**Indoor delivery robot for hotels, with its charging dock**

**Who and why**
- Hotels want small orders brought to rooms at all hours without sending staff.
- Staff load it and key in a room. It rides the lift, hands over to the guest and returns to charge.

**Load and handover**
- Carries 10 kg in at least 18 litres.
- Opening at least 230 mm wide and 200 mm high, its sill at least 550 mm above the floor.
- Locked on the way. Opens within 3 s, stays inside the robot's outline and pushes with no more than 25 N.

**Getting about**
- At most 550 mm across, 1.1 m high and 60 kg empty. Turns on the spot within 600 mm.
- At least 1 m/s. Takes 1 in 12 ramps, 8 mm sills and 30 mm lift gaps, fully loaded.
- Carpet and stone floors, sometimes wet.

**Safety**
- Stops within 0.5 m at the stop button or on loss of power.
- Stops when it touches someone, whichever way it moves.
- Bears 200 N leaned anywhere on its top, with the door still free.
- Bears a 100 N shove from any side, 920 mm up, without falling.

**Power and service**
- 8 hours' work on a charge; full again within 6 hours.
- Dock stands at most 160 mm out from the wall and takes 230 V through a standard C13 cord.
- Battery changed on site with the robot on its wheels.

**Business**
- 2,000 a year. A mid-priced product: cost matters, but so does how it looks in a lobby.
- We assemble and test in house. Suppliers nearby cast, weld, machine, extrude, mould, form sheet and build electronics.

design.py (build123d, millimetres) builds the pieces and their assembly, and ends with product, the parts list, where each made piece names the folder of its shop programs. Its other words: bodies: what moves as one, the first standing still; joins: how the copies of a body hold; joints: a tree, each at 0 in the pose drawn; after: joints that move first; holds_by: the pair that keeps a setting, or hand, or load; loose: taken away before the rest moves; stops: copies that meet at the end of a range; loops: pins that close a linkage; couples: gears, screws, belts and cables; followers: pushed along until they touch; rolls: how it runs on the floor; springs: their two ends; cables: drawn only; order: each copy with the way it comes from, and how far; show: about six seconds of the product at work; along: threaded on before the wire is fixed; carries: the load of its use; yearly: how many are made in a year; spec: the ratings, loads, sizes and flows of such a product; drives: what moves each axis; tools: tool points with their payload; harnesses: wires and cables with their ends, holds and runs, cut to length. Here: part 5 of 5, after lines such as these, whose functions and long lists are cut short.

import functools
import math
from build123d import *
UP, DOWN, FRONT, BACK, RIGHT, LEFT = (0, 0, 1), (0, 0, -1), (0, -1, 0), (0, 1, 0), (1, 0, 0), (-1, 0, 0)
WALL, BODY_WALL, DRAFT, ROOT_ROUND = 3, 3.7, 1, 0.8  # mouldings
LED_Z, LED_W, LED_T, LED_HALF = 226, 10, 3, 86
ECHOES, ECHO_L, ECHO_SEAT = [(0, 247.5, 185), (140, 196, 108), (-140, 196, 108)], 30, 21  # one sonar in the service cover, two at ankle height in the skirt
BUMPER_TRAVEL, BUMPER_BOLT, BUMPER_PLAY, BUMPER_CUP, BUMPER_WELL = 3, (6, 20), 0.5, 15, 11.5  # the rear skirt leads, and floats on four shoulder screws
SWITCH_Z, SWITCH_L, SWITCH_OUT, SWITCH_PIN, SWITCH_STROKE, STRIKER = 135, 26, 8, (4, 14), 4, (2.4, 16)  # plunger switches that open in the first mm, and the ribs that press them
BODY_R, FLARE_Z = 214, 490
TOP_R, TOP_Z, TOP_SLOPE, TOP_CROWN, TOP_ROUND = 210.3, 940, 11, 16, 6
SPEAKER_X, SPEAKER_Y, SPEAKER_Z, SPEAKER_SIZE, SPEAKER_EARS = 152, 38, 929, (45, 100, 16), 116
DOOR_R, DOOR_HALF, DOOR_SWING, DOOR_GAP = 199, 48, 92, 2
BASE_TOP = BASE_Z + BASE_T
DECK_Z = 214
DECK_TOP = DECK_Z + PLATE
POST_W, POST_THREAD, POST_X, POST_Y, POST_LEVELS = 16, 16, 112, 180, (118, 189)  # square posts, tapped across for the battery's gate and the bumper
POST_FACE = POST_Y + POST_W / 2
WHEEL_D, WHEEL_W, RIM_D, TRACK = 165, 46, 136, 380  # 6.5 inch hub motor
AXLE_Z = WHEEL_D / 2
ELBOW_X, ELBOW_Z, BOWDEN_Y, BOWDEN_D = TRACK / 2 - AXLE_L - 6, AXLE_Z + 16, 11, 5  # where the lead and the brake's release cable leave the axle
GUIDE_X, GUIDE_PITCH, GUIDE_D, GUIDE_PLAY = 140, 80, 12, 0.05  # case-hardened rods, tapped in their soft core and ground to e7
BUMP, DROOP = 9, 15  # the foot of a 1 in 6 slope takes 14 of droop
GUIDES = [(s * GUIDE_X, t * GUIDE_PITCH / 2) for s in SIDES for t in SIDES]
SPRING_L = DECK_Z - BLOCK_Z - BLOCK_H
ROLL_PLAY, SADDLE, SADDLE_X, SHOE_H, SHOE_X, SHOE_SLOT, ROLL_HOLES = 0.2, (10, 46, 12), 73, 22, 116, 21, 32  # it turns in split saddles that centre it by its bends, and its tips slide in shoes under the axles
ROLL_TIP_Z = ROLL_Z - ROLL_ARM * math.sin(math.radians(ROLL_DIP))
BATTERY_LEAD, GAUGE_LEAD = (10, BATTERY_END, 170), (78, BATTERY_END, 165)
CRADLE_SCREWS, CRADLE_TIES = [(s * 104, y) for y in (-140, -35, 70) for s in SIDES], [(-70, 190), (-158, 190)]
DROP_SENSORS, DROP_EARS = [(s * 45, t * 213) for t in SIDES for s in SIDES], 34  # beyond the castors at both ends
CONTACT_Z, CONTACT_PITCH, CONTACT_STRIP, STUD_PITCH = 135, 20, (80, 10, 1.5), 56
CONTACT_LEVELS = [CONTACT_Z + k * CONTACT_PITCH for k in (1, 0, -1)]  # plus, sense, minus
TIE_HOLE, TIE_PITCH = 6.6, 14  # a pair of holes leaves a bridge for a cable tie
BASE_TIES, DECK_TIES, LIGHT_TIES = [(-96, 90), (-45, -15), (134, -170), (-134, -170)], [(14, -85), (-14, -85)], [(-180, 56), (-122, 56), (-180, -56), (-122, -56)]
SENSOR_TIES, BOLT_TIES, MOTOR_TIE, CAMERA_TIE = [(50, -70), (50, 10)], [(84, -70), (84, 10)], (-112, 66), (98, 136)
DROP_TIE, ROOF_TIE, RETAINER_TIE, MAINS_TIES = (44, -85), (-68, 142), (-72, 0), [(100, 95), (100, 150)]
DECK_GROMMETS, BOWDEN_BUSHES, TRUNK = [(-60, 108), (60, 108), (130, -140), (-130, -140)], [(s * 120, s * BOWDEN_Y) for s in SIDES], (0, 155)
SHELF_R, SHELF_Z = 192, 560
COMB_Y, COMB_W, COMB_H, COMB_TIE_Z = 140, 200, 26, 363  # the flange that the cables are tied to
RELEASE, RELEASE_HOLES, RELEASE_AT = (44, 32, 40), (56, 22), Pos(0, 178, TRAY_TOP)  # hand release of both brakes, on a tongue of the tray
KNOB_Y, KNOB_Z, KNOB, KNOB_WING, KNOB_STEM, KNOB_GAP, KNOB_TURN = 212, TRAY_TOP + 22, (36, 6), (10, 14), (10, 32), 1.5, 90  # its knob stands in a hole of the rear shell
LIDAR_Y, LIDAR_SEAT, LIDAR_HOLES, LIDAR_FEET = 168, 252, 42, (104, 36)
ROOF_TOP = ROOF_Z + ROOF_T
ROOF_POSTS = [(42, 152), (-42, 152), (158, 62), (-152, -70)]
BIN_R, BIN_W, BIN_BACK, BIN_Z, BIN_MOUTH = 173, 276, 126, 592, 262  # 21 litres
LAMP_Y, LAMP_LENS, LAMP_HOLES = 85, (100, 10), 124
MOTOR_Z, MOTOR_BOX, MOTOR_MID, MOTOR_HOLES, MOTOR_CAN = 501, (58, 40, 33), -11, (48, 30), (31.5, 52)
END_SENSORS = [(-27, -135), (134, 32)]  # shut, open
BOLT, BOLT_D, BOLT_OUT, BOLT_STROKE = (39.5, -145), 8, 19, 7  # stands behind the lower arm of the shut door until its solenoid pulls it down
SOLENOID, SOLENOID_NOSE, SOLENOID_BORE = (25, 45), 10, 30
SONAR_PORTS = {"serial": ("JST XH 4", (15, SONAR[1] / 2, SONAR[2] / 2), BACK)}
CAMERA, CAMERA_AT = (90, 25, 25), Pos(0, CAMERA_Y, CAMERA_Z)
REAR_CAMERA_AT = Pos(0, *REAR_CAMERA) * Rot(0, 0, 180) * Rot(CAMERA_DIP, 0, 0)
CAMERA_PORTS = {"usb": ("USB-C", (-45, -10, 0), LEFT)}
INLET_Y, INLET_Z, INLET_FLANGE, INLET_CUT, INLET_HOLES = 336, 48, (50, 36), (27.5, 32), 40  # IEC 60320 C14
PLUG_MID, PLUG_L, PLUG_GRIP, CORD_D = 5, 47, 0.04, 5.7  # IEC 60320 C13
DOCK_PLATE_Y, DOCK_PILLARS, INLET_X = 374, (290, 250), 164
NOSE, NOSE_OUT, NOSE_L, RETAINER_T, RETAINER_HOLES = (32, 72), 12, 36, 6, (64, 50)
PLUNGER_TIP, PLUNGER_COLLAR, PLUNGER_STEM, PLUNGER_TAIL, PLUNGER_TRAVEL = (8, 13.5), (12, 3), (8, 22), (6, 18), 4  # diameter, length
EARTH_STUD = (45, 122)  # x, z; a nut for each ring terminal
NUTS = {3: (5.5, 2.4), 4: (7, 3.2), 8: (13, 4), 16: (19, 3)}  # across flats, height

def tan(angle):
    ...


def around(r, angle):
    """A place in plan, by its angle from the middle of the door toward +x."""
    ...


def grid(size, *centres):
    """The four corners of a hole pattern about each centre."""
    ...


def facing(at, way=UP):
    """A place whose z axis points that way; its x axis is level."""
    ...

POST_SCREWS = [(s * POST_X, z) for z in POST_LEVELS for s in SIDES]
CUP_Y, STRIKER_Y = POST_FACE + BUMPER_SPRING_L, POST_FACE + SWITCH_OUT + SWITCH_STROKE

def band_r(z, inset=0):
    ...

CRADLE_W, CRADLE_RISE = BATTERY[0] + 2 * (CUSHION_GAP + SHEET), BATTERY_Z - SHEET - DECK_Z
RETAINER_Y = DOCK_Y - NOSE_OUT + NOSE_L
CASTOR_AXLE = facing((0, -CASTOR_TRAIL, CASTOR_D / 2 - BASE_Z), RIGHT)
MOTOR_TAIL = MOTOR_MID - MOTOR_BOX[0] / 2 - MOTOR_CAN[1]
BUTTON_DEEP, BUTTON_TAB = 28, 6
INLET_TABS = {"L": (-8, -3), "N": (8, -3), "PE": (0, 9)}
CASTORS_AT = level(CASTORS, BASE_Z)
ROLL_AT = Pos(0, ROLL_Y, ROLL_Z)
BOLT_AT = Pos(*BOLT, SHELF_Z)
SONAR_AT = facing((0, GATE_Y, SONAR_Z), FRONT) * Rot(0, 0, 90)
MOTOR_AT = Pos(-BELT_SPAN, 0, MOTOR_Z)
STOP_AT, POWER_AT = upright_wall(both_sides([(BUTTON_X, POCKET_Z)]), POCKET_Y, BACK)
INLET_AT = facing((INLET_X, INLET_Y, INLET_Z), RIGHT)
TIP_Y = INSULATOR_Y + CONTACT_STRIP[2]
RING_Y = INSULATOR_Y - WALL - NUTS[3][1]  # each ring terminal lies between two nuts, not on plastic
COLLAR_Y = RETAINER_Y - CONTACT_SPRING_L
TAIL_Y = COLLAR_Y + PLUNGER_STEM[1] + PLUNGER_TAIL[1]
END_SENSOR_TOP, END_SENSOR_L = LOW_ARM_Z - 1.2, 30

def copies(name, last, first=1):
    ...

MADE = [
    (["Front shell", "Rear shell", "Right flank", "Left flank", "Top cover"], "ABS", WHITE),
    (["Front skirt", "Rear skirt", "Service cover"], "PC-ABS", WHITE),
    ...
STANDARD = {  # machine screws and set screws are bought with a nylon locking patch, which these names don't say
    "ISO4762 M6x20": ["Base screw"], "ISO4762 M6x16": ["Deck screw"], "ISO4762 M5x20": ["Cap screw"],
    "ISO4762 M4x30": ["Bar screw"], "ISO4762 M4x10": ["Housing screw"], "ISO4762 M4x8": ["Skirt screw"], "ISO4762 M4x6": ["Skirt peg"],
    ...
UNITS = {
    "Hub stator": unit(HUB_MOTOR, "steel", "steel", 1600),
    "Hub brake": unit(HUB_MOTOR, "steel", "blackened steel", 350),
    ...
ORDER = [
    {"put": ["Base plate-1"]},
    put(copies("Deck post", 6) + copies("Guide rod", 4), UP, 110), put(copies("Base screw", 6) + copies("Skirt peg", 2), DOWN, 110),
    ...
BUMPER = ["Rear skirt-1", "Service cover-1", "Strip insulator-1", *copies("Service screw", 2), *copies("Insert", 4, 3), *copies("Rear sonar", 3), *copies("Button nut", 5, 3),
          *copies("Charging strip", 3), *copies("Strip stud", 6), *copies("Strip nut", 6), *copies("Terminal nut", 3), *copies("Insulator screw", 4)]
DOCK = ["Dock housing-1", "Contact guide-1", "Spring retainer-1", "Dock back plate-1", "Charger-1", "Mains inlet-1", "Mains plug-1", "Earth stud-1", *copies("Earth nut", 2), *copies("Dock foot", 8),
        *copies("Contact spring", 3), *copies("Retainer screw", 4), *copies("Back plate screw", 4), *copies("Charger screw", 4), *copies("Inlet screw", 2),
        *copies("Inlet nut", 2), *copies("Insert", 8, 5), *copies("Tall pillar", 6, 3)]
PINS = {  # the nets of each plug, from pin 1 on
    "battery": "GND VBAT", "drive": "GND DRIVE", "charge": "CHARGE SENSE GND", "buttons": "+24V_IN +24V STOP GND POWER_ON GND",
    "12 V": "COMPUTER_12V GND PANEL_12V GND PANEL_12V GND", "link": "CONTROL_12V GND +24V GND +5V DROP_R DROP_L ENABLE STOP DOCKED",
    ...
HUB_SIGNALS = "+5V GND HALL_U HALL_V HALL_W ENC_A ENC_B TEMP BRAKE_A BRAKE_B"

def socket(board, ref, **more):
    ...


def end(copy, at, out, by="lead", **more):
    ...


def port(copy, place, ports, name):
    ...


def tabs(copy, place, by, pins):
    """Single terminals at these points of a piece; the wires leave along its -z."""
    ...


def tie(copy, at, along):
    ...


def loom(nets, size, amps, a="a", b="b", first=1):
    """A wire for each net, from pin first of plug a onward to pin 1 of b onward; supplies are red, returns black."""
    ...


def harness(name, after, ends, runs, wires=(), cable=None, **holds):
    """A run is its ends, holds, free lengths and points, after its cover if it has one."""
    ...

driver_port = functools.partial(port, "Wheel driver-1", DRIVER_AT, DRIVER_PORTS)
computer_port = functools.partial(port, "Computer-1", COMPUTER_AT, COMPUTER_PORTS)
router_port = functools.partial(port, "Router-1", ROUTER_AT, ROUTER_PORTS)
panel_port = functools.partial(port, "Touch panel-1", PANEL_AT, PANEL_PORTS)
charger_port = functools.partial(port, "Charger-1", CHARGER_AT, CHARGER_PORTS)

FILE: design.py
def tray_tie(bridge):
    return tie("Electronics tray-1", (bridge * TIE_PITCH, COMB_Y - 3, COMB_TIE_Z), UP)


def post_tie(k, z, beside=(0, 8.5)):
    return tie(f"Roof post-{k}", Vector(*ROOF_POSTS[k - 1], z) + beside, UP)


def button_plug(out, mate):
    """One half of the keyed, latching plug at which the rear shell parts from the frame."""
    return {"by": "Micro-Fit 2x3", "at": [-30, 166, 690], "out": list(out), "row": list(RIGHT), "mates": mate}


def release_cable(side, s):
    """From the hand release, behind the tray and over the lidar's cowl, down to a hub; it slides in its bush as the wheel rises."""
    x, y = BOWDEN_BUSHES[s < 0]
    way = [((s * RELEASE[0] / 2, RELEASE_AT.position.Y, KNOB_Z + 8), (s, 0, 0)), ((s * 85, 175, 380), (s * 0.3, -0.2, -1)), ((s * 106, 135, 335), (s * 0.2, -1, -0.3)),
           ((x, y, DECK_TOP + 20), DOWN), ((x, y, DECK_Z - 10), DOWN)]
    return {"d": BOWDEN_D, "finish": "black plastic",
            "through": [*[["chassis", list(at), list(along)] for at, along in way], [f"{side} carrier", [s * ELBOW_X, y, ELBOW_Z], list(DOWN)]]}


WHEELS = [(1, "right", 1), (2, "left", -1)]
BUTTON_WIRES = list(zip(PINS["buttons"].split(), ("red", "orange", "yellow", "black", "blue", "grey"), (1.6, 1.6, 0.01, 0.01, 0.01, 0.01), ("b.1", "b.2", "b.3", "b.4", "c.1", "c.2")))
BUTTON_TABS = {pin: (-x, y, -BUTTON_DEEP - BUTTON_TAB) for pin, (x, y) in zip("1234", grid((7, 7)))}
CHARGE_WIRES = [("CHARGE", "AWG16 silicone red", 8), ("SENSE", "AWG20 silicone yellow", 0.01), ("GND", "AWG16 silicone black", 8)]
ON_BASE, ON_DECK, ON_TRAY, ON_SHELF, ON_ROOF, ON_HEAD = "Board screw-1", "Board screw-5", "Tray screw-5", "Arm screw-1", "Roof screw-1", "Microphone screw-1"

# Rails
#   VBAT     battery, 25.6 V, 40 A protection board; charged with 29.2 V, 8 A from the dock through the strips, three diodes and a 12 A fuse
#   DRIVE    VBAT through a 30 A fuse and two relays in series, the second bridged by the pre-charge resistor: wheel driver;
#            16 A (8 a phase) at the motors' rated power, 28 A (24 a phase) for seconds at peak torque and full speed
#   +24V     VBAT through a 5 A fuse, the power button's transistor, a 2.5 A fuse and the stop button, 1.6 A: relay coils, wheel brakes, door board
#   12 V     step-down on the power board, 5 A: computer (3 A fuse), router and touch panel (2 A), control board and light band (2 A)
#   +5V, +3V3  regulators on the control and door boards, up to 0.3 A: controllers and sensors; lidar and cameras take 5 V from USB
# What drives or reads each part, and its harness
#   hub motors, brakes, Hall sensors, encoders   wheel driver                 Right wheel, Left wheel; Driver CAN also brings the brakes' +24V
#   door motor, bolt, end sensors, bin lamp      door board                   Door motor, Door bolt, Shut sensor, Open sensor, Bin lamp; the board is on Door link
#   stop button                                  cuts +24V: both relays open, the brakes close and the door stands; its second contact tells the control board    Buttons
#   relays                                       control board, which reads DRIVE back and so finds a welded contact at each start    Link, Signals
#   battery's charge, current and temperature    the pack's own board, on CAN    Battery gauge, Signals
#   rear drop sensors, three sonars              control board, by way of Link and Signals    Right and Left drop sensor; Rear, Right and Left sonar
#   bumper switches, in series                   control board, which drops both relays when the loop opens    Right bumper, Left bumper, Signals
#   hand release of the brakes                   needs no power; its switch keeps the control board from closing the relays    Brake release
#   front drop and range sensors, light band     control board                Front drop sensors, Range sensor, Front light, Rear light
#   lidar, depth cameras                         computer, with its own fan   Lidar, Camera, Rear camera
#   speakers, microphones                        touch panel                  Right speaker, Left speaker, Microphones
HARNESSES = [
    harness("Battery", "Gate screw-1", {"a": socket("Power", "J1"), "b": end("Battery-1", BATTERY_LEAD, BACK)},
            [["a", 120, (52, 136, 160), (22, 126, 170), "b"]], loom(PINS["battery"], "AWG12 silicone", 18)),
    harness("Battery gauge", "Gate screw-1", {"a": socket("Power", "J9"), "b": end("Battery-1", GAUGE_LEAD, BACK)},
            [["twisted", "a", 95, (82, 134, 152), "b"]], loom(PINS["can"], "AWG24", 0.05)),
    harness("Drive supply", ON_BASE, {"a": socket("Power", "J2"), "b": driver_port("power")},
            [["a", 125, (-78, 130, 154), (-95, 115, 142), (-96, 112, 108), "t1", 122, (-70, 38, 97), "t2", 60, "b"]], loom(PINS["drive"], "AWG12 silicone", 16),
            t1=tie("Base plate-1", (*BASE_TIES[0], BASE_TOP + 4), FRONT), t2=tie("Base plate-1", (*BASE_TIES[1], BASE_TOP + 4), FRONT)),
    *[harness(f"{side.title()} wheel", ON_DECK,
              {"a": end(f"Hub stator-{k}", (s * ELBOW_X, 0, ELBOW_Z), UP), "b": driver_port(f"{side} phases"), "c": driver_port(f"{side} sensors")},
              [["braid", "a", 170, (s * 104, 12, 155), (s * 100, -20, 190), "t"], ["t", 150, (s * 112, -112, 175), (s * 120, -116, 130), "b"],
               ["braid", "t", 165, (s * 104, -130, 175), (s * 112, -140, 130), "c"]],
              loom("U V W", "AWG16 silicone", 8) + loom(HUB_SIGNALS, "AWG26 flex", 0.33, b="c", first=4), t=tie("Battery tray-1", (s * (CRADLE_W / 2 + 4.5), *CRADLE_TIES[0]), FRONT))
      for k, side, s in WHEELS],
    *[harness(f"{side.title()} bumper", ON_BASE, {"a": socket("Power", f"J{13 + k}"), "b": end(f"Bumper switch-{k}", (s * POST_X, POST_FACE + SWITCH_OUT - SWITCH_L, SWITCH_Z), FRONT)},
              [["sleeve", "a", 95, (s * 92, 178, 140), (s * 100, 150, 140), "b"]], loom(PINS[f"{side} bumper"], "AWG26", 0.01)) for k, side, s in WHEELS],
    *[harness(f"{side.title()} sonar", "Bumper bolt-1",
              {"a": socket("Power", f"J{11 + k}", keyed="by length and a label"), "b": end(f"Rear sonar-{k + 1}", Vector(ECHOES[k]) - (0, ECHO_L, 0), FRONT)},
              [["sleeve", "a", 135, (s * 94, 160, 128), (s * 110, 134, 118), (s * 134, 136, 110), "b"]], loom(PINS[f"{side} sonar"], "AWG26", 0.02)) for k, side, s in WHEELS],
    *[harness(f"{side.title()} drop sensor", ON_BASE, {"a": socket("Power", f"J{6 + k}"), "b": end(f"Drop sensor-{k}", (*DROP_SENSORS[k - 1], BASE_TOP + 14), UP)},
              [["sleeve", "a", 115, (s * 78, 178, 134), (s * 66, 208, 130), "b"]], loom(PINS[f"{side} drop"], "AWG26", 0.02)) for k, side, s in WHEELS],
    harness("Link", ON_DECK, {"a": socket("Power", "J6"), "b": socket("Control", "J1")},
            [["braid", "a", 310, (28, 172, 166), (57, 114, 190), (60, 108, 217), (52, 82, 262), (32, 40, 266), "b"]], loom(PINS["link"], "AWG22", 1.6)),
    harness("Signals", ON_DECK, {"a": socket("Power", "J10"), "b": socket("Control", "J8")},
            [["twisted", "a", 285, (72, 156, 160), (68, 116, 192), (67, 108, 217), (66, 80, 258), (44, 30, 266), "b"]], loom(PINS["signals"], "AWG26", 0.05)),
    harness("Front drop sensors", ON_DECK, {"a": socket("Control", "J9"), **{name: end(f"Drop sensor-{k}", (*DROP_SENSORS[k - 1], BASE_TOP + 14), UP) for name, k in (("b", 3), ("c", 4))}},
            [["sleeve", "a", 90, (36, -46, 254), "t"],
             *[["sleeve", "t", length, (s * 100, -135, 236), (s * 130, -146, 215), (s * 138, -146, 120), hold, 125, (s * 112, -198, 100), (s * 62, -210, 118), name]
               for s, length, hold, name in ((1, 255, "t1", "b"), (-1, 340, "t2", "c"))]],
            loom("+5V GND DROP_FR", "AWG26", 0.02) + loom("+5V GND DROP_FL", "AWG26", 0.02, b="c", first=4), t=tie("Deck-1", (*DROP_TIE, DECK_TOP + 2.5), FRONT),
            **{name: tie("Base plate-1", (*at, BASE_TOP + 2), FRONT) for name, at in zip(("t1", "t2"), BASE_TIES[2:])}),
    harness("Driver CAN", ON_DECK, {"a": socket("Control", "J4", keyed="either socket will do"), "b": driver_port("can")},
            [["twisted", "a", 85, (13, -46, 254), "t", 310, (50, -130, 224), (105, -142, 236), (126, -140, 215), (122, -156, 135), "b"]], loom(PINS["bus"], "AWG22", 0.7),
            t=tie("Deck-1", (*DECK_TIES[0], DECK_TOP + 2), FRONT)),
    harness("Brake release", ON_TRAY, {"a": socket("Control", "J10"), "b": end("Brake release-1", (RELEASE_AT * Pos(14, -RELEASE[1] / 2, 14)).position, FRONT)},
            [["sleeve", "a", 210, (-14, 50, 270), (52, 120, 320), "t", 80, (44, 138, 394), "b"]], loom(PINS["release"], "AWG26", 0.01), t=tray_tie(4)),
    harness("Computer CAN", ON_TRAY, {"a": socket("Control", "J2"), "b": computer_port("can")},
            [["twisted", "a", 195, (-45, 50, 285), (-80, 122, 325), "t", 130, (-76, 112, 410), "b"]], loom(PINS["can"], "AWG24", 0.05), t=tray_tie(-6)),
    harness("Lidar", ON_TRAY, {"a": end("Lidar-1", (0, LIDAR_Y - 25, LIDAR_SEAT + 10), FRONT), "b": computer_port("lidar")},
            [["a", 140, (0, 112, 265), (0, 104, 298), (0, 132, 338), "t", 105, (-14, 116, 404), "b"]], cable=("USB cable", 3.5, 0.4), t=tray_tie(0)),
    harness("Camera", ON_TRAY, {"a": port("Depth camera-1", CAMERA_AT, CAMERA_PORTS, "usb"), "b": computer_port("camera")},
            [["a", 180, (-92, -170, 440), (-84, -152, 410), (-48, -128, 400), "b"]], cable=("USB cable", 4, 0.4)),
    harness("Computer network", ON_TRAY, {"a": computer_port("net"), "b": router_port("computer")}, [["a", 105, (8, 98, 398), (48, 98, 397), "b"]], cable=("Cat6", 3.8, 0.1)),
    harness("Door motor", ON_SHELF,
            {"a": socket("Door", "J2"), "b": tabs("Door motor-1", MOTOR_AT * facing((MOTOR_TAIL, 0, -MOTOR_BOX[2] / 2), RIGHT), "solder", {"1": (10, 0, -5), "2": (-10, 0, -5)})},
            [["twisted", "a", 95, (-60, 68, 526), "t", 160, (-170, 55, 530), (-198, 22, 496), "b"]], loom(PINS["door motor"], "AWG22", 0.5), t=tie("Shelf-1", (*MOTOR_TIE, SHELF_Z - 2), LEFT)),
    harness("Shut sensor", ON_SHELF, {"a": socket("Door", "J3", keyed="by length and a label"), "b": end("End sensor-1", (*END_SENSORS[0], END_SENSOR_TOP - END_SENSOR_L), DOWN)},
            [["sleeve", "a", 95, (34, 58, 524), "t2", 81, "t1", 135, (-8, -126, 522), "b"]], loom(PINS["shut"], "AWG26", 0.02),
            t1=tie("Shelf-1", (*SENSOR_TIES[0], SHELF_Z - 2), FRONT), t2=tie("Shelf-1", (*SENSOR_TIES[1], SHELF_Z - 2), FRONT)),
    harness("Door bolt", ON_SHELF, {"a": socket("Door", "J6", keyed="by length and a label"), "b": end("Bolt solenoid-1", (BOLT[0] + SOLENOID[0] / 2, BOLT[1], SHELF_Z - 12), RIGHT)},
            [["sleeve", "a", 150, (4, 52, 522), (66, 46, 536), "t2", 81, "t1", 95, "b"]], loom(PINS["bolt"], "AWG26", 0.25),
            **{name: tie("Shelf-1", (*at, SHELF_Z - 2), FRONT) for name, at in zip(("t1", "t2"), BOLT_TIES)}),
    harness("Open sensor", ON_SHELF, {"a": socket("Door", "J4", keyed="by length and a label"), "b": end("End sensor-2", (*END_SENSORS[1], END_SENSOR_TOP - END_SENSOR_L), DOWN)},
            [["sleeve", "a", 150, (46, 80, 520), (114, 40, 520), "b"]], loom(PINS["open"], "AWG26", 0.02)),
    harness("Door link", ON_ROOF, {"a": socket("Control", "J3", keyed="either socket will do"), "b": socket("Door", "J1")},
            [["twisted", "a", 190, (0, 50, 285), (26, 122, 325), "t", 190, (16, 120, 470), "b"]], loom(PINS["bus"], "AWG22", 0.9), t=tray_tie(2)),
    harness("Rear camera", ON_ROOF, {"a": port("Depth camera-2", REAR_CAMERA_AT, CAMERA_PORTS, "usb"), "b": computer_port("rear camera")},
            [["a", 80, (92, 172, 540), "t", 275, (92, 108, 510), (30, 128, 450), (-26, 116, 420), "b"]], cable=("USB cable", 4, 0.4), t=tie("Shelf-1", (*CAMERA_TIE, SHELF_Z - 2.2), FRONT)),
    harness("Bin lamp", ON_ROOF, {"a": socket("Door", "J5", keyed="by length and a label"), "b": end("Bin lamp-1", (0, LAMP_Y + 9, ROOF_TOP + 4), BACK)},
            [["sleeve", "a", 185, (-12, 126, 522), (0, 147, 561), "t1", 171, "t2", 130, (0, 147, 877), (0, 134, 892), "b"]], loom(PINS["lamp"], "AWG26", 0.1),
            **{name: {"by": "tape", "on": "Bin-1", "at": [0, BIN_BACK + 1.6 + (z - BIN_Z) * tan(DRAFT), z], "along": UP} for name, z in (("t1", 650), ("t2", 820))}),
    harness("12 V", ON_ROOF, {"a": socket("Power", "J5"), "b": computer_port("power"), "c": router_port("power"), "d": panel_port("power")},
            [["braid", "a", 310, (-55, 174, 166), (-65, 115, 190), (-65, 108, 217), (-64, 111, 290), "t1"], ["t1", 140, (-80, 105, 422), "b"],
             ["sleeve", "t1", 270, (-35, 112, 428), (60, 112, 424), (98, 85, 402), "c"],
             ["sleeve", "t1", 310, (-32, 154, 480), (-4, 161, 561), "t2", 111, "t3", 255, (-4, 160, 877), (0, 176, 925), "d"]],
            loom("COMPUTER_12V GND", "AWG20", 1.7) + loom("PANEL_12V GND", "AWG22", 0.4, b="c", first=3) + loom("PANEL_12V GND", "AWG22", 0.9, b="d", first=5),
            t1=tray_tie(-4), t2=post_tie(2, 640), t3=post_tie(2, 750)),
    harness("Buttons", ON_ROOF, {"a": socket("Power", "J4"), "b": button_plug(DOWN, "Button tail.a")},
            [["braid", "a", 325, (-30, 174, 166), (-53, 115, 190), (-54, 108, 217), (-46, 111, 290), "t1", 275, (-18, 146, 480), (-6, 152, 561), "t2", 65, "b"]],
            [[net, f"a.{k}", f"b.{k}", f"AWG22 {colour}", amps] for k, (net, colour, amps, tab) in enumerate(BUTTON_WIRES, 1)], t1=tray_tie(-2), t2=post_tie(2, 620, (9.5, 0))),
    harness("Button tail", "Button nut-1",  # soldered on the bench; its loop lets the shell stand 300 off while the plug is mated
            {"a": button_plug(UP, "Buttons.b"), "b": tabs("Stop button-1", STOP_AT, "solder", BUTTON_TABS), "c": tabs("Power button-1", POWER_AT, "solder", {p: BUTTON_TABS[p] for p in "12"})},
            [["braid", "a", 400, (-48, 176, 738), (-88, 166, 725), (-96, 162, 650), (-56, 186, 598), (-6, 203, 630), "t"],
             ["t", 140, (14, 170, 745), (24, 150, 778), "b"], ["t", 140, (-12, 170, 752), (-22, 150, 780), "c"]],
            [[net, f"a.{k}", tab, f"AWG22 {colour}", amps] for k, (net, colour, amps, tab) in enumerate(BUTTON_WIRES, 1)],
            t={"by": "tape", "on": "Rear shell-1", "at": [0, BODY_R - BODY_WALL - 3, 690], "along": UP}),
    harness("Panel network", ON_ROOF, {"a": router_port("panel"), "b": panel_port("net")},
            [["a", 320, (76, 112, 408), (52, 138, 455), (6, 156, 561), "t1", 96, "t2", 240, (6, 154, 877), (-22, 144, 900), "t3", 145, (-122, 132, 915), (-122, 108, 946), "b"]],
            cable=("Cat6", 3.8, 0.1), t1=post_tie(1, 650), t2=post_tie(1, 745), t3=tie("Roof plate-1", (*ROOF_TIE, ROOF_TOP + 2.2), LEFT)),
    harness("Charge", ON_ROOF,
            {"a": socket("Power", "J3"), **{f"s{k}": end(f"Strip stud-{k + 3}", (-STUD_PITCH / 2, RING_Y, z), RIGHT, "ring M3", row=FRONT) for k, z in enumerate(CONTACT_LEVELS, 1)}},
            [["sleeve", "a", 95, (62, 196, 165), "y"], *[["y", 75, (8, 236, z), f"s{k}"] for k, z in enumerate(CONTACT_LEVELS, 1)]],
            [[net, f"a.{k}", f"s{k}.1", size, amps] for k, (net, size, amps) in enumerate(CHARGE_WIRES, 1)], y={"at": [40, 220, 150], "along": [-1, 0.4, -0.6]}),
    harness("Rear sonar", ON_ROOF, {"a": socket("Power", "J11", keyed="by length and a label"), "b": end("Rear sonar-1", Vector(ECHOES[0]) - (0, ECHO_L, 0), FRONT)},
            [["sleeve", "a", 175, (76, 196, 170), (50, 200, 198), (10, 198, 190), "b"]], loom(PINS["sonar"], "AWG26", 0.02)),
    harness("Range sensor", ON_DECK, {"a": socket("Control", "J5"), "b": {**port("Range sensor-1", SONAR_AT, SONAR_PORTS, "serial"), "after": "Gate screw-1"}},
            [["sleeve", "a", 85, (-13, -46, 252), "t1", 215, (-50, -128, 224), (-105, -134, 236), (-126, -134, 215), (-110, -134, 192), "t2", 165, (-96, -188, 204), (-90, -212, 180), (-60, -228, 142), "b"]],
            loom(PINS["range"], "AWG26", 0.06), t1=tie("Deck-1", (*DECK_TIES[1], DECK_TOP + 2), FRONT), t2=tie("Battery tray-1", (-CRADLE_W / 2 - 2, *CRADLE_TIES[1]), FRONT)),
    *[harness(f"{side} light", "Band screw-1",
              {"a": socket("Control", f"J{5 + k}", keyed="either socket will do"),
               "b": end(f"LED strip-{k}", (*around(band_r(LED_Z + LED_W / 2, BODY_WALL + LED_T), angle), LED_Z + LED_W / 2), (*around(-1, angle), 0))},
              [["sleeve", "a", 117, (-58, t * 32, 252), "t1", 59, "t2", 55, "b"]], loom(PINS["light"], "AWG24", 0.45),
              **{name: tie("Deck-1", (x, t * y, DECK_TOP + 2), LEFT) for name, (x, y) in zip(("t2", "t1"), LIGHT_TIES)})
      for k, side, t, angle in ((1, "Front", -1, -75), (2, "Rear", 1, -105))],
    *[harness(f"{side.title()} speaker", ON_HEAD, {"a": panel_port(f"{side} speaker"), "b": end(f"Speaker-{k}", (s * (SPEAKER_X - SPEAKER_SIZE[0] / 2), 20, SPEAKER_Z), (-s, 0, 0))},
              [["twisted", "a", 80, "b"]], loom("SOUND_A SOUND_B", "AWG26", 0.9)) for k, side, s in WHEELS],
    harness("Microphones", ON_HEAD, {"a": socket("Microphone", "J1"), "b": panel_port("mics")}, [["a", 100, (0, -26, 916), (0, 6, 938), "b"]], loom(PINS["mics"], "AWG28", 0.03)),
    harness("Mains", "Inlet screw-1",
            {"a": tabs("Mains inlet-1", INLET_AT, "spade 4.8", {pin: (*at, -32) for pin, at in INLET_TABS.items()}), "b": charger_port("mains"),
             "e": end("Earth stud-1", (EARTH_STUD[0], DOCK_PLATE_Y, EARTH_STUD[1]), RIGHT, "ring M4", row=FRONT),
             "f": end("Earth stud-1", (EARTH_STUD[0], DOCK_PLATE_Y - NUTS[4][1], EARTH_STUD[1]), UP, "ring M4", row=FRONT)},
            [["sleeve", "a", 70, "t1"], ["sleeve", "t1", 56, "t2"], ["sleeve", "t2", 75, "b"], ["t1", 75, (90, 362, 122), "e"], ["t2", 125, (88, 356, 130), (66, 358, 160), (48, 364, 158), "f"]],
            [["L", "a.L", "b.1", "0.75 mm2 600 V brown", 1.2], ["N", "a.N", "b.2", "0.75 mm2 600 V blue", 1.2], ["PE", "a.PE", "e.1", "0.75 mm2 600 V green-yellow"],
             ["PE", "f.1", "b.3", "0.75 mm2 600 V green-yellow"]],  # tied so short that a wire that comes off reaches no plunger
            **{name: tie("Dock back plate-1", (x, DOCK_PLATE_Y - 3.5, z), UP) for name, (x, z) in zip(("t1", "t2"), MAINS_TIES)}),
    harness("Mains cord", "Mains plug-1",
            {"a": end("Mains inlet-1", (INLET_X + PLUG_L, INLET_Y, INLET_Z + PLUG_MID), RIGHT, "C13", drawn="Mains plug-1"),
             "b": {"by": "open", "body": "dock", "at": [INLET_X + PLUG_L + 34, DOCK_PLATE_Y + 10, CORD_D / 2 + 1], "out": FRONT}},
            [["a", 95, "b"]], cable=("3x0.75 mains cable", CORD_D, 1.2)),
    harness("Dock contacts", "Plunger screw-1",
            {"a": charger_port("output"), **{f"p{k}": end(f"Contact plunger-{k}", (0, TAIL_Y, z), LEFT, "ring M3", row=BACK) for k, z in enumerate(CONTACT_LEVELS, 1)}},
            [["sleeve", "a", 160, (-70, 345, 185), (-108, 320, 150), "y"], *[["y", 75, f"p{k}"] for k, z in enumerate(CONTACT_LEVELS, 1)]],
            [[net, f"a.{k}", f"p{k}.1", size, amps] for k, (net, size, amps) in enumerate(CHARGE_WIRES, 1)], y=tie("Spring retainer-1", (RETAINER_TIE[0], RETAINER_Y + RETAINER_T + 3, CONTACT_Z), RIGHT)),
]

UNDOCKED = 600
CONTACTS = [(1, "plus contact"), (2, "sense contact"), (3, "minus contact")]
CLINCHED = {  # the sheet that each clinch nut is pressed into
    "Deck nut": ["Deck-1"] * 8, "Frame nut": ["Deck-1"] * 8, "Lidar nut": ["Lidar bracket-1"] * 4, "Upright nut": sorted(copies("Upright", 4) * 2),
    "Brace nut": sorted(copies("Upright", 3, 2) * 2), "Cowl nut": ["Upright-1", "Upright-4"], "Ear nut": ["Rear camera bracket-1"] * 2,
    "Tray nut": ["Electronics tray-1"] * 8, "Unit nut": ["Electronics tray-1"] * 14, "Shelf nut": ["Shelf-1"] * 18, "Arm nut": ["Lower door arm-1"] * 2,
    "Inlet nut": ["Dock back plate-1"] * 2, "Battery nut": ["Deck-1"] * 6, "Band standoff": ["Deck-1"] * 6, "Gate nut": ["Battery gate-1"] * 2, "Range sensor nut": ["Battery gate-1"] * 2,
}

product = {
    "name": "Hotel delivery robot with charging dock",
    "yearly": 2000,
    "pieces": {
        **{name: {"folder": name.lower().replace(" ", "_").replace("-", "_"), "material": material, "finish": finish} for names, material, finish in MADE for name in names},
        **{name: {"bought": size} for size, names in STANDARD.items() for name in names},
        **UNITS,
    },

    "bodies": {
        "chassis": ["Base plate-1"],
        **{f"{side} carrier": [f"Axle block-{k}", f"Axle cap-{k}", f"Hub stator-{k}", f"Hub brake-{k}", *copies("Guide bush", 4 * k, 4 * k - 3), *copies("Cap screw", 4 * k, 4 * k - 3),
                               f"Bar shoe-{k}", f"Bar screw-{4 + k}", f"Bar screw-{6 + k}"] for k, side, s in WHEELS},
        "anti-roll bar": ["Anti-roll bar-1"],
        "bumper": BUMPER,
        **{f"{side} switch": [f"Switch plunger-{k}"] for k, side, s in WHEELS},
        "release knob": ["Release knob-1"],
        **{f"{side} wheel": [f"Hub rotor-{k}", f"Tyre-{k}", *copies("Hub bearing", 2 * k, 2 * k - 1)] for k, side, s in WHEELS},  # the inner rings stand still
        **{f"castor {k}": [f"Castor fork-{k}"] for k in range(1, 5)},
        **{f"castor wheel {k}": [f"Castor wheel-{k}"] for k in range(1, 5)},
        "door": ["Door-1", "Door spindle-1", "Spindle spacer-1", "Door pulley-1", "Lower door arm-1", "Upper door arm-1", "Pivot bush-1", "Door glide-1", "Glide screw-1",
                 *copies("Door pulley screw", 2), *copies("Arm nut", 2), *copies("Bearing inner ring", 2), *copies("Arm screw", 4), *copies("Door head screw", 2), *copies("Door foot screw", 2)],
        "door motor": ["Door motor shaft-1", "Motor pulley-1", *copies("Motor pulley screw", 2)],
        "bolt": ["Door bolt-1"],
        "dock": DOCK,
        **{name: [f"Contact plunger-{k}", f"Plunger screw-{k}"] for k, name in CONTACTS},
    },
    "joins": [
        *[[bush, f"Axle block-{k // 4 + 1}", "press"] for k, bush in enumerate(copies("Guide bush", 8))],
        *[[f"{name}-{k}", sheet, "press"] for name, sheets in CLINCHED.items() for k, sheet in enumerate(sheets, 1)],
        *[[stud, f"Charging strip-{k % 3 + 1}", "press"] for k, stud in enumerate(copies("Strip stud", 6))],
        *[[insert, host, "press"] for insert, host in zip(copies("Insert", 8), ["Top cover-1"] * 2 + ["Rear skirt-1"] * 2 + ["Dock housing-1"] * 4)],  # knurled and melted in
        *[[plug, "Bin-1", "press"] for plug in copies("Bin plug", 4)],
        *[[ring, "Door spindle-1", "press"] for ring in copies("Bearing inner ring", 2)],
        *[[f"{stop}-{k}", f"Guide rod-{k}", "press"] for stop in ("Bump stop", "Droop stop") for k in range(1, 5)],
        ["Pivot bush-1", "Upper door arm-1", "press"], *[[bush, "Deck-1", "press"] for bush in copies("Cable bush", 2)], ["Earth stud-1", "Dock back plate-1", "press"],
        ["Mains plug-1", "Mains inlet-1", "press"],  # its contacts grip the pins
        *[[pad, "Deck-1", "glue"] for pad in copies("Battery pad", 2)],
        *[[cushion, host, "glue"] for cushion, host in zip(copies("Battery cushion", 8), ["Battery tray-1"] * 6 + ["Battery gate-1"] * 2)],
        ["Small skirt plug-1", "Front skirt-1", "snap"], ["Large skirt plug-1", "Front skirt-1", "snap"],
        ["Threshold seal-1", "Bin-1", "glue"], ["Sill seal-1", "Front shell-1", "glue"], ["Rear window-1", "Rear shell-1", "glue"],
        ["Screen gasket-1", "Top cover-1", "glue"], ["Fascia-1", "Front shell-1", "glue"], ["Camera window-1", "Fascia-1", "glue"],
        *[[f"LED strip-{k}", f"Light band-{k}", "glue"] for k in (1, 2)],
        *[[f"Flank strip-{k}", panel, "glue"] for k, side, s in WHEELS for panel in ("Rear shell-1", "Front shell-1", f"{side.title()} flank-1")],  # peelable tape
        *[[foot, "Dock back plate-1", "glue"] for foot in copies("Dock foot", 8)],
    ],
    "joints": [
        *[{"name": f"{side} suspension", "type": "slide", "on": "chassis", "moves": f"{side} carrier", "at": [s * GUIDE_X, 0, AXLE_Z], "axis": UP, "range": [-DROOP, BUMP], "holds_by": "load"}
          for k, side, s in WHEELS],  # the wheels droop where the floor dips
        {"name": "anti-roll bar", "type": "hinge", "on": "chassis", "moves": "anti-roll bar", "at": list(ROLL_AT.position), "axis": RIGHT},
        {"name": "bumper", "type": "slide", "on": "chassis", "moves": "bumper", "at": [POST_X, CUP_Y, POST_LEVELS[0]], "axis": BACK, "range": [-BUMPER_TRAVEL, 0]},
        *[{"name": f"{side} switch", "type": "slide", "on": "chassis", "moves": f"{side} switch", "at": [s * POST_X, STRIKER_Y, SWITCH_Z], "axis": BACK, "range": [-SWITCH_STROKE, 0]}
          for k, side, s in WHEELS],
        {"name": "brake release", "type": "hinge", "on": "chassis", "moves": "release knob", "at": [0, KNOB_Y, KNOB_Z], "axis": BACK, "range": [0, KNOB_TURN],
         "holds_by": ["Brake release-1", "Release knob-1"]},
        *[{"name": f"{side} wheel", "type": "hinge", "on": f"{side} carrier", "moves": f"{side} wheel", "at": [s * TRACK / 2, 0, AXLE_Z], "axis": RIGHT} for k, side, s in WHEELS],
        *[{"name": f"castor {k}", "type": "hinge", "on": "chassis", "moves": f"castor {k}", "at": list(c.position), "axis": UP} for k, c in enumerate(CASTORS_AT, 1)],
        *[{"name": f"castor wheel {k}", "type": "hinge", "on": f"castor {k}", "moves": f"castor wheel {k}", "at": list((c * CASTOR_AXLE).position), "axis": RIGHT} for k, c in enumerate(CASTORS_AT, 1)],
        {"name": "door", "type": "hinge", "on": "chassis", "moves": "door", "at": [0, 0, SHELF_Z], "axis": UP, "range": [0, DOOR_SWING], "after": {"bolt": -BOLT_STROKE}},
        {"name": "bolt", "type": "slide", "on": "chassis", "moves": "bolt", "at": list(BOLT_AT.position), "axis": UP, "range": [-BOLT_STROKE, 0]},
        {"name": "door motor", "type": "hinge", "on": "chassis", "moves": "door motor", "at": list(MOTOR_AT.position), "axis": UP},
        # Nothing joins the two: the dock stands on the floor, hooked on two screws in the wall, and the robot drives away from it
        {"name": "undock", "type": "slide", "on": "chassis", "moves": "dock", "at": [0, TIP_Y, CONTACT_Z], "axis": BACK, "range": [0, UNDOCKED], "loose": True},
        *[{"name": name, "type": "slide", "on": "dock", "moves": name, "at": [0, TIP_Y, CONTACT_LEVELS[k - 1]], "axis": BACK,
           "range": [-PLUNGER_TRAVEL, PLUNGER_TRAVEL], "after": {"undock": UNDOCKED}} for k, name in CONTACTS],
    ],
    "stops": [
        *[{"joint": f"{side} suspension", "at": BUMP, "between": [f"Guide bush-{4 * k - 3}", f"Bump stop-{2 * k - 1}"]} for k, side, s in WHEELS],
        *[{"joint": f"{side} suspension", "at": -DROOP, "between": [f"Guide bush-{4 * k - 2}", f"Droop stop-{2 * k - 1}"]} for k, side, s in WHEELS],
        *[{"joint": name, "at": -PLUNGER_TRAVEL, "between": [f"Contact plunger-{k}", "Contact guide-1"]} for k, name in CONTACTS],
        *[{"joint": name, "at": PLUNGER_TRAVEL, "between": [f"Contact plunger-{k}", "Spring retainer-1"]} for k, name in CONTACTS],
        {"joint": "bumper", "at": -BUMPER_TRAVEL, "between": ["Rear skirt-1", "Deck post-1"]}, {"joint": "bumper", "at": 0, "between": ["Rear skirt-1", "Bumper bolt-1"]},
    ],
    "loops": [{"between": [f"{side} carrier", "anti-roll bar"], "at": [s * SHOE_X, 0, ROLL_TIP_Z], "axis": RIGHT, "type": "slot", "along": BACK}
              for k, side, s in WHEELS],
    "followers": [{"joint": f"{side} switch", "between": [f"Switch plunger-{k}", "Rear skirt-1"], "toward": 1} for k, side, s in WHEELS],
    "couples": [{"follows": "door motor", "drive": "door", "between": ["Motor pulley-1", "Door pulley-1"], "belt": "Door belt-1"}],
    "springs": [
        *[{"copy": f"Suspension spring-{k}", "from": ["right carrier" if x > 0 else "left carrier", [x, y, DECK_Z - SPRING_L]], "to": ["chassis", [x, y, DECK_Z]]} for k, (x, y) in enumerate(GUIDES, 1)],
        *[{"copy": f"Bumper spring-{k}", "from": ["chassis", [x, POST_FACE, z]], "to": ["bumper", [x, CUP_Y, z]]} for k, (x, z) in enumerate(POST_SCREWS, 1)],
        *[{"copy": f"Contact spring-{k}", "from": [name, [0, COLLAR_Y, CONTACT_LEVELS[k - 1]]], "to": ["dock", [0, RETAINER_Y, CONTACT_LEVELS[k - 1]]]} for k, name in CONTACTS],
    ],
    # It travels with the lidar, the dipped camera, the sonars and the bumper ahead, docks that way, and only creeps the other way.
    "rolls": {"along": BACK, "wheels": [*[[f"{side} wheel", f"Tyre-{k}"] for k, side, s in WHEELS], *[[f"castor wheel {k}", f"Castor wheel-{k}"] for k in range(1, 5)]]},
    "drives": [
        *[{"joint": f"{side} wheel", "by": [f"Hub stator-{k}", f"Hub rotor-{k}"], "rated": 5, "peak": 15, "speed": 695, "brake": True}  # held to 1 m/s, so that the brakes can stop it in time
          for k, side, s in WHEELS],
        {"joint": "door", "by": ["Door motor-1", "Door motor shaft-1"], "rated": 2.8, "peak": 3, "speed": 36},  # peak at the current limit, 23 N on the crown; the hub slips at 140 N in the belt
        {"joint": "bolt", "by": ["Bolt solenoid-1", "Door bolt-1"], "rated": 3, "peak": 3, "speed": 100},
    ],
    "tools": [{"on": "Bin-1", "at": [0, -20, BIN_Z + WALL], "payload_kg": 10}],
    "carries": [{"on": ["Bin-1"], "newtons": 100}],
    "cables": [release_cable(side, s) for k, side, s in WHEELS],
    "harnesses": HARNESSES,
    "order": ORDER,
    "show": [
        {"light": True, "seconds": 0.5},
        {"move": {"roll": -20, "undock": 20, **{name: -PLUNGER_TRAVEL for k, name in CONTACTS}}, "seconds": 0.3},
        {"move": {"roll": -400, "undock": 400, "right suspension": 0}, "seconds": 1.4},
        {"move": {"bolt": -BOLT_STROKE}, "seconds": 0.2},
        {"move": {"door": DOOR_SWING}, "seconds": 2.6},
        {"move": {"door": 0}, "seconds": 2.6},
        {"move": {"bolt": 0}, "seconds": 0.2},
        {"move": {"roll": -20, "undock": 20}, "seconds": 1.2},
        {"move": {"roll": 0, "undock": 0, **{name: 0 for k, name in CONTACTS}}, "seconds": 0.3},
    ],
    # No mass is published.
    # It takes 74 W standing and 96 W under way; the watts are for half of each.
    "spec": {"size": [500, None, 980], "grams": 54000, "volts": 25.6, "watts": 85, "run_hours": 8,
             "loads": [{"on": "Top cover-1", "newtons": 200, "way": DOWN, "at": [0, 0, TOP_Z + TOP_CROWN]},  # a guest leans on it
                       {"on": "Top cover-1", "newtons": 200, "way": DOWN, "at": [TOP_R - 15, 0, TOP_Z + 2]},  # or on its rim
                       {"on": "Top cover-1", "newtons": 100, "way": RIGHT, "at": [-TOP_R, 0, TOP_Z - 20]}]},  # or shoves it until it tilts
}
